**Kick-off: combustion boat for the tube furnaces**

The analysis lab needs a combustion boat: a small open trough that carries a weighed sample into a horizontal tube furnace and brings the residue back to the balance. One end must take the hook of the furnace rod. We need 1,000 a year.

**Sample**
- Holds 9 mL or 20 g, with at least 3 mm from the fill to the rim.
- Ash must brush out: no inside corner sharper than 1 mm radius.

**Heat and chemistry**
- Works for hours at 1,000 °C in oxygen, nitrogen or argon.
- Goes from room temperature straight into the hot furnace, and comes out hot.
- Washed in dilute nitric or hydrochloric acid between runs. It must return to constant mass.

**Furnace and rod (existing)**
- The furnace tube has a 34 mm bore. The boat lies loose in it and is pushed in over the tube's lip, which it must not catch.
- The rod ends in a hook of 3 mm wire, which drops in from above and pulls along the tube. Leave at least 5 mm free for its tip beneath whatever it engages.
- Allow for a pull of 5 N.

**Balance and storage**
- Empty mass 15 g at most, so that small residues are not lost against the boat.
- Stands level on the balance pan by itself, and does not tip when a spatula presses on the side rim with 5 g.
- Fits the pockets of our cooling trays, hook end included: 125 mm long, 22 mm wide, 14 mm high.

Materials, processes and suppliers are open.

The designer's answer:

The mechanical loads are small. A 20 g sample in a boat of up to 15 g weighs 0.34 N, and with friction of around 0.5 it slides at less than 0.2 N. The 5 N pull is therefore a jerk or a snag. Heat is the harder load: a jump of about 980 K each way, on something that must also return to constant mass.

**A material that survives the jump**

Nickel would take the shock, but it oxidises and gains mass. Dense alumina bears the temperature, but it expands by about 8 × 10⁻⁶ per K at 370 GPa. A fully held surface would see 370,000 × 8 × 10⁻⁶ × 980 / 0.78 = 3,700 MPa, so it would need slow heating. Quartz glass expands by 0.55 × 10⁻⁶ per K at 72 GPa. The same worst case gives 72,000 × 0.55 × 10⁻⁶ × 980 / 0.83 = 47 MPa, against a design strength of 48 MPa. No real surface changes temperature at once while the rest stays put, so the true figure is lower. Quartz glass works to 1,100 °C and stands up to the gases and both wash acids. I use it clear and uncoated for the whole boat.

**Getting 9 mL into a 22 mm pocket**

Quartz stays too stiff to mould, so the shape has to come from stock. A box of plates would hold plenty, but a 100 × 20 × 12 mm one needs some 280 mm of torch seam, with a sharp inside corner along it. A tube has no seams.

The obvious trough is half a tube. At the pocket's full 22 mm width, with a 1.5 mm wall, a 1 mm flat underneath and the longest body that leaves 11 mm for the hook end, it holds about 8.5 mL with 3 mm of freeboard. That is too little. So I take a 20 mm tube and slit it above its axis. Filled to the axis, the section is 108 mm², and a 100 mm body holds 10.0 mL. A body of about 91 mm would only just hold 9 mL. Setting the rim 3 mm above the axis gives the freeboard and a height of 12 mm. The sides lean in slightly there, but the mouth is still 16 mm wide.

The wall is 1.5 mm. A 2 mm wall raises the section from 52 to 68 mm², which adds 2.8 g over the 80 mm straight length alone and takes the boat past 15 g. The ends are 2 mm thick, because glass gathers there as the tube is closed.

**Standing still, and riding over the lip**

A round tube rocks on a balance pan. I flatten the underside by 1 mm, which after its R1.5 edges leaves a standing face 8 mm wide and about 92 mm long. The inside is flattened with it, so the floor stays 1.5 mm thick.

The leading end is a hemisphere of 10 mm radius. It slopes from the standing face up to its tip, 9 mm above the bench, so it climbs the lip. A flat end with a 2.5 mm corner would butt against any lip higher than about 2 mm. The rear end is flat because something must be joined there. Its corner is R2.5 outside and R1.8 inside, and the sides draw in by 0.5 mm over the last 10 mm.

In the bore the boat rests on the two rounded edges of its flat. About 5 mm stays open on each side at the level of the tube's axis, and at least 18 mm above the rim, so the gas sweeps freely over the sample.

**Something for the hook**

A hole in the end wall is the simplest idea. Even with that wall raised to the 14 mm limit, only 5.6 mm remains above a 9 mL fill. A 4 mm hole would leave 0.8 mm of glass above and below, and a hook coming from above cannot enter it anyway. An open glass hook would work, but it has a free tip to chip, and the wire can slip off it.

I choose a closed ring lying level, with its hole upright. It is 10 mm outside, 6 mm inside and 4 mm high, so the 3 mm wire has 3 mm of play. A stub of 4 mm rod joins it to the end wall and flares to 6 mm at the joint. The ring's middle plane is 4 mm below the rim. That keeps the joint clear of the rim's rounding by 0.4 mm and leaves 6 mm beneath the ring for the hook's tip.

Under 5 N the neck sees 5 / 12.6 = 0.4 MPa. The ring bends more: 0.318 × 5 × 4 = 6.4 N·mm on a section modulus of about 2.2 mm³ gives 3 MPa, or about 4 MPa with the curvature. The end wall, taken as a 6 mm strip spanning 16 mm, sees 20 N·mm / 4 mm³ = 5 MPa. All are far below 48 MPa.

Prying is another matter. Lifting the far side of the hole with 20 N acts 7.6 mm from the neck's thin end, which is 4.1 mm across: 152 / 6.9 = 22 MPa. With the end wall bending too, I estimate 0.6 of the design strength, still to be tested. A stuck boat must not be levered out.

**Making a thousand a year in glass**

This volume suits a glass lathe and a hand torch. The trough starts as 20 × 1.5 mm tube, closed round at one end and flat at the other, then flattened underneath on graphite and annealed. A blow tube on the crown can stay until the cut, because the crown is scrap. One straight wet pass with a diamond wheel opens the trough, which is why the rim lies in a single plane. Fire-polishing rounds the rim to about 0.6 mm. Hot-worked sizes scatter by 1 to 2%, and no face here is a fit.

The ring is a slice of 10 × 2 mm tube, rounded in the flame, with the rod fused to its side. Only stock tube and rod are bought.

For assembly, both pieces are degreased, etched and rinsed, and handled with gloves from then on. The trough lies in a graphite jig, and the ring comes in along the axis to the end wall. A hydrogen-oxygen torch fuses the joint over the whole neck. Then the rim and neck are fire-polished, the silica haze is washed off and the boat is annealed as one. Annealing comes last because every torch step leaves stress.

**Check against the brief**

- Capacity: met. 9 mL leaves about 3.6 mm to the rim.
- 20 g sample: met. Even held only by its ends, the loaded boat bends under 0.34 × 100 / 4 = 8.5 N·mm, well under 1 MPa in a section 12 mm deep.
- Inside corners: met, R1.5 at the tightest.
- 1,000 °C: met, against a working limit of 1,100 °C.
- Entry into the hot furnace and removal: to be tested. The bound of 47 MPa leaves almost nothing in hand.
- Gases and acids: met by the material. Constant mass is to be tested.
- Bore: met, with the clearances above. Riding over the lip is to be tested on the real tubes.
- Hook: met, 3 mm of play in the hole and 6 mm free beneath.
- 5 N pull: met, about 5 MPa at the worst place.
- Empty mass: met, 12.7 g.
- Standing: met. 12.7 g × 4 mm resists 5 g × 5.1 mm, so it tips at about 10 g on the side rim.
- Tray pocket: met, 111 × 20 × 12 mm.
- 1,000 a year: met by lathe and torch work in small lots. Over 250 working days that is 4 boats a day, which leaves one glassblower two hours for each. Flattening the floor by hand is the slow step.

The weak spots are those of glass. Prying or a knock breaks the ring, though a new one can be fused on. Hydrofluoric acid, hot phosphoric acid and alkaline melts attack the boat. Salt from bare fingers starts crystals in very hot quartz, so gloves or tongs are needed. A hot boat goes on a ceramic tile, never on cold metal.

design.py (build123d, millimetres) builds the pieces and their assembly, and ends with product, the parts list, where each made piece names the folder of its shop programs. Its other words: joins: how the copies of a body hold; order: each copy with the way it comes from, and how far; carries: the load of its use; yearly: how many are made in a year; spec: the ratings, loads, sizes and flows of such a product.

FILE: design.py
from build123d import *

# Trough: a tube closed at both ends, flattened underneath and slit lengthwise above its axis
LENGTH = 100  # nose to the outside of the end wall
TUBE_D = 20
WALL = 1.5
END_WALL = 2  # glass gathers at both ends, where the tube is closed
HEIGHT = 12
RIM_R = 0.6  # rounded by the fire polish
FLAT_DEPTH = 1  # gives a standing face 8 wide
FLAT_BLEND_R = 1.5
DRAW_IN = 0.5  # the sides narrow toward the end wall
DRAW_LENGTH = 10
DRAW_BLEND_R = 50
END_CORNER_R = 2.5
END_FILLET_R = 1.8  # inside, so that ash brushes out

# Pull ring: a slice of 10 x 2 tube, rounded in the flame
RING_D = 10
RING_BORE = 6  # takes a pull hook of 2 to 3 mm
RING_HEIGHT = 4
RING_EDGE_R = 0.9
RING_DROP = 4  # rim to the ring's middle plane

# Neck: a stub of rod on the ring, which flares into the end wall
NECK_LENGTH = 1
NECK_D = 4
WELD_D = 6

TUBE_R = TUBE_D / 2
BORE_R = TUBE_R - WALL
AXIS_Z = TUBE_R - FLAT_DEPTH  # above the bench
RIM_Z = HEIGHT - AXIS_Z  # above the tube's axis
RING_MID_R = (RING_D + RING_BORE) / 4
RING_REACH = RING_D / 2 + NECK_LENGTH  # end wall to the ring's centre
RING_Z = HEIGHT - RING_DROP


def tube_profile(r, inset, corner_r):
    """Half outline of the closed tube along X, from the nose to the end wall."""
    end = LENGTH - inset
    with BuildLine() as profile:
        RadiusArc((inset, 0), (inset + r, r), r)
        FilletPolyline((inset + r, r), (LENGTH - DRAW_LENGTH, r), (end, r - DRAW_IN), (end, 0),
                       radius=[DRAW_BLEND_R, corner_r])
    return profile.wire()


OUTSIDE = tube_profile(TUBE_R, 0, END_CORNER_R)
INSIDE = tube_profile(BORE_R, END_WALL, END_FILLET_R)


def flattened(profile, floor_z):
    """A profile revolved about X, with a flat underneath."""
    with BuildPart() as body:
        with BuildSketch(Plane.XZ):
            make_face(profile.close().edges())
        revolve(axis=Axis.X)
        split(bisect_by=Plane.XY.offset(floor_z))
        fillet(body.faces().sort_by(Axis.Z)[0].edges(), FLAT_BLEND_R)
    return body.part


def make_trough():
    """Tube axis along X, tip of the nose at the origin."""
    outside, inside = flattened(OUTSIDE, -AXIS_Z), flattened(INSIDE, WALL - AXIS_Z)
    with BuildPart() as trough:
        add(outside)
        add(inside, mode=Mode.SUBTRACT)
        split(bisect_by=Plane.XY.offset(RIM_Z), keep=Keep.BOTTOM)
        fillet(trough.faces().sort_by(Axis.Z)[-1].edges(), RIM_R)
    return trough.part


def make_pull_ring():
    """Hole along Z, centred on the origin, neck toward -X."""
    with BuildPart() as ring:
        with BuildSketch():
            Circle(RING_D / 2)
            Circle(RING_BORE / 2, mode=Mode.SUBTRACT)
        extrude(amount=RING_HEIGHT / 2, both=True)
        fillet(ring.edges().filter_by(GeomType.CIRCLE), RING_EDGE_R)
        with BuildSketch():
            with BuildLine():
                flare = TangentArc((-RING_MID_R, NECK_D / 2), (-RING_REACH, WELD_D / 2), tangent=(-1, 0))
                Polyline(flare @ 1, (-RING_REACH, 0), (-RING_MID_R, 0), flare @ 0)
            make_face()
        revolve(axis=Axis.X)
    return ring.part


if __name__ == "__main__":
    trough, pull_ring = make_trough(), make_pull_ring()
    assembly = Compound(children=[
        Location((0, 0, AXIS_Z)) * trough,  # Trough-1
        Location((LENGTH + RING_REACH, 0, RING_Z)) * pull_ring,  # Pull ring-1
    ])

product = {
    "name": "Quartz combustion boat with pull ring",
    "yearly": 1000,
    "pieces": {
        "Trough": {"folder": "trough", "material": "quartz glass", "finish": "clear"},
        "Pull ring": {"folder": "pull_ring", "material": "quartz glass", "finish": "clear"},
    },
    # Fused over the whole neck with a hydrogen-oxygen torch; the boat is then fire-polished, washed and annealed as one.
    "joins": [["Pull ring-1", "Trough-1", "weld"]],
    "order": [
        {"put": ["Trough-1"]},
        {"put": ["Pull ring-1"], "from": [1, 0, 0], "travel": 15},
    ],
    "carries": [{"on": ["Trough-1"], "newtons": 0.2}],  # a sample of 20 g
    "spec": {
        "size": [LENGTH + NECK_LENGTH + RING_D, TUBE_D, HEIGHT],
        "grams": 12.7,
        "range_c": [20, 1100],
        "wetted": ["Trough-1", "Pull ring-1"],
        "meets": ["O2", "N2", "Ar", "HCl", "HNO3"],
        # Neither is a standard face: the boat lies loose in a 40 x 3 furnace tube, and a 3 mm hook in its ring.
        "mates": [["Trough-1", "furnace bore 34"], ["Pull ring-1", "pull hook 3"]],
        "loads": [{"on": "Pull ring-1", "newtons": 5, "way": [1, 0, 0],
                   "at": [LENGTH + RING_REACH + RING_BORE / 2, 0, RING_Z]}],
    },
}
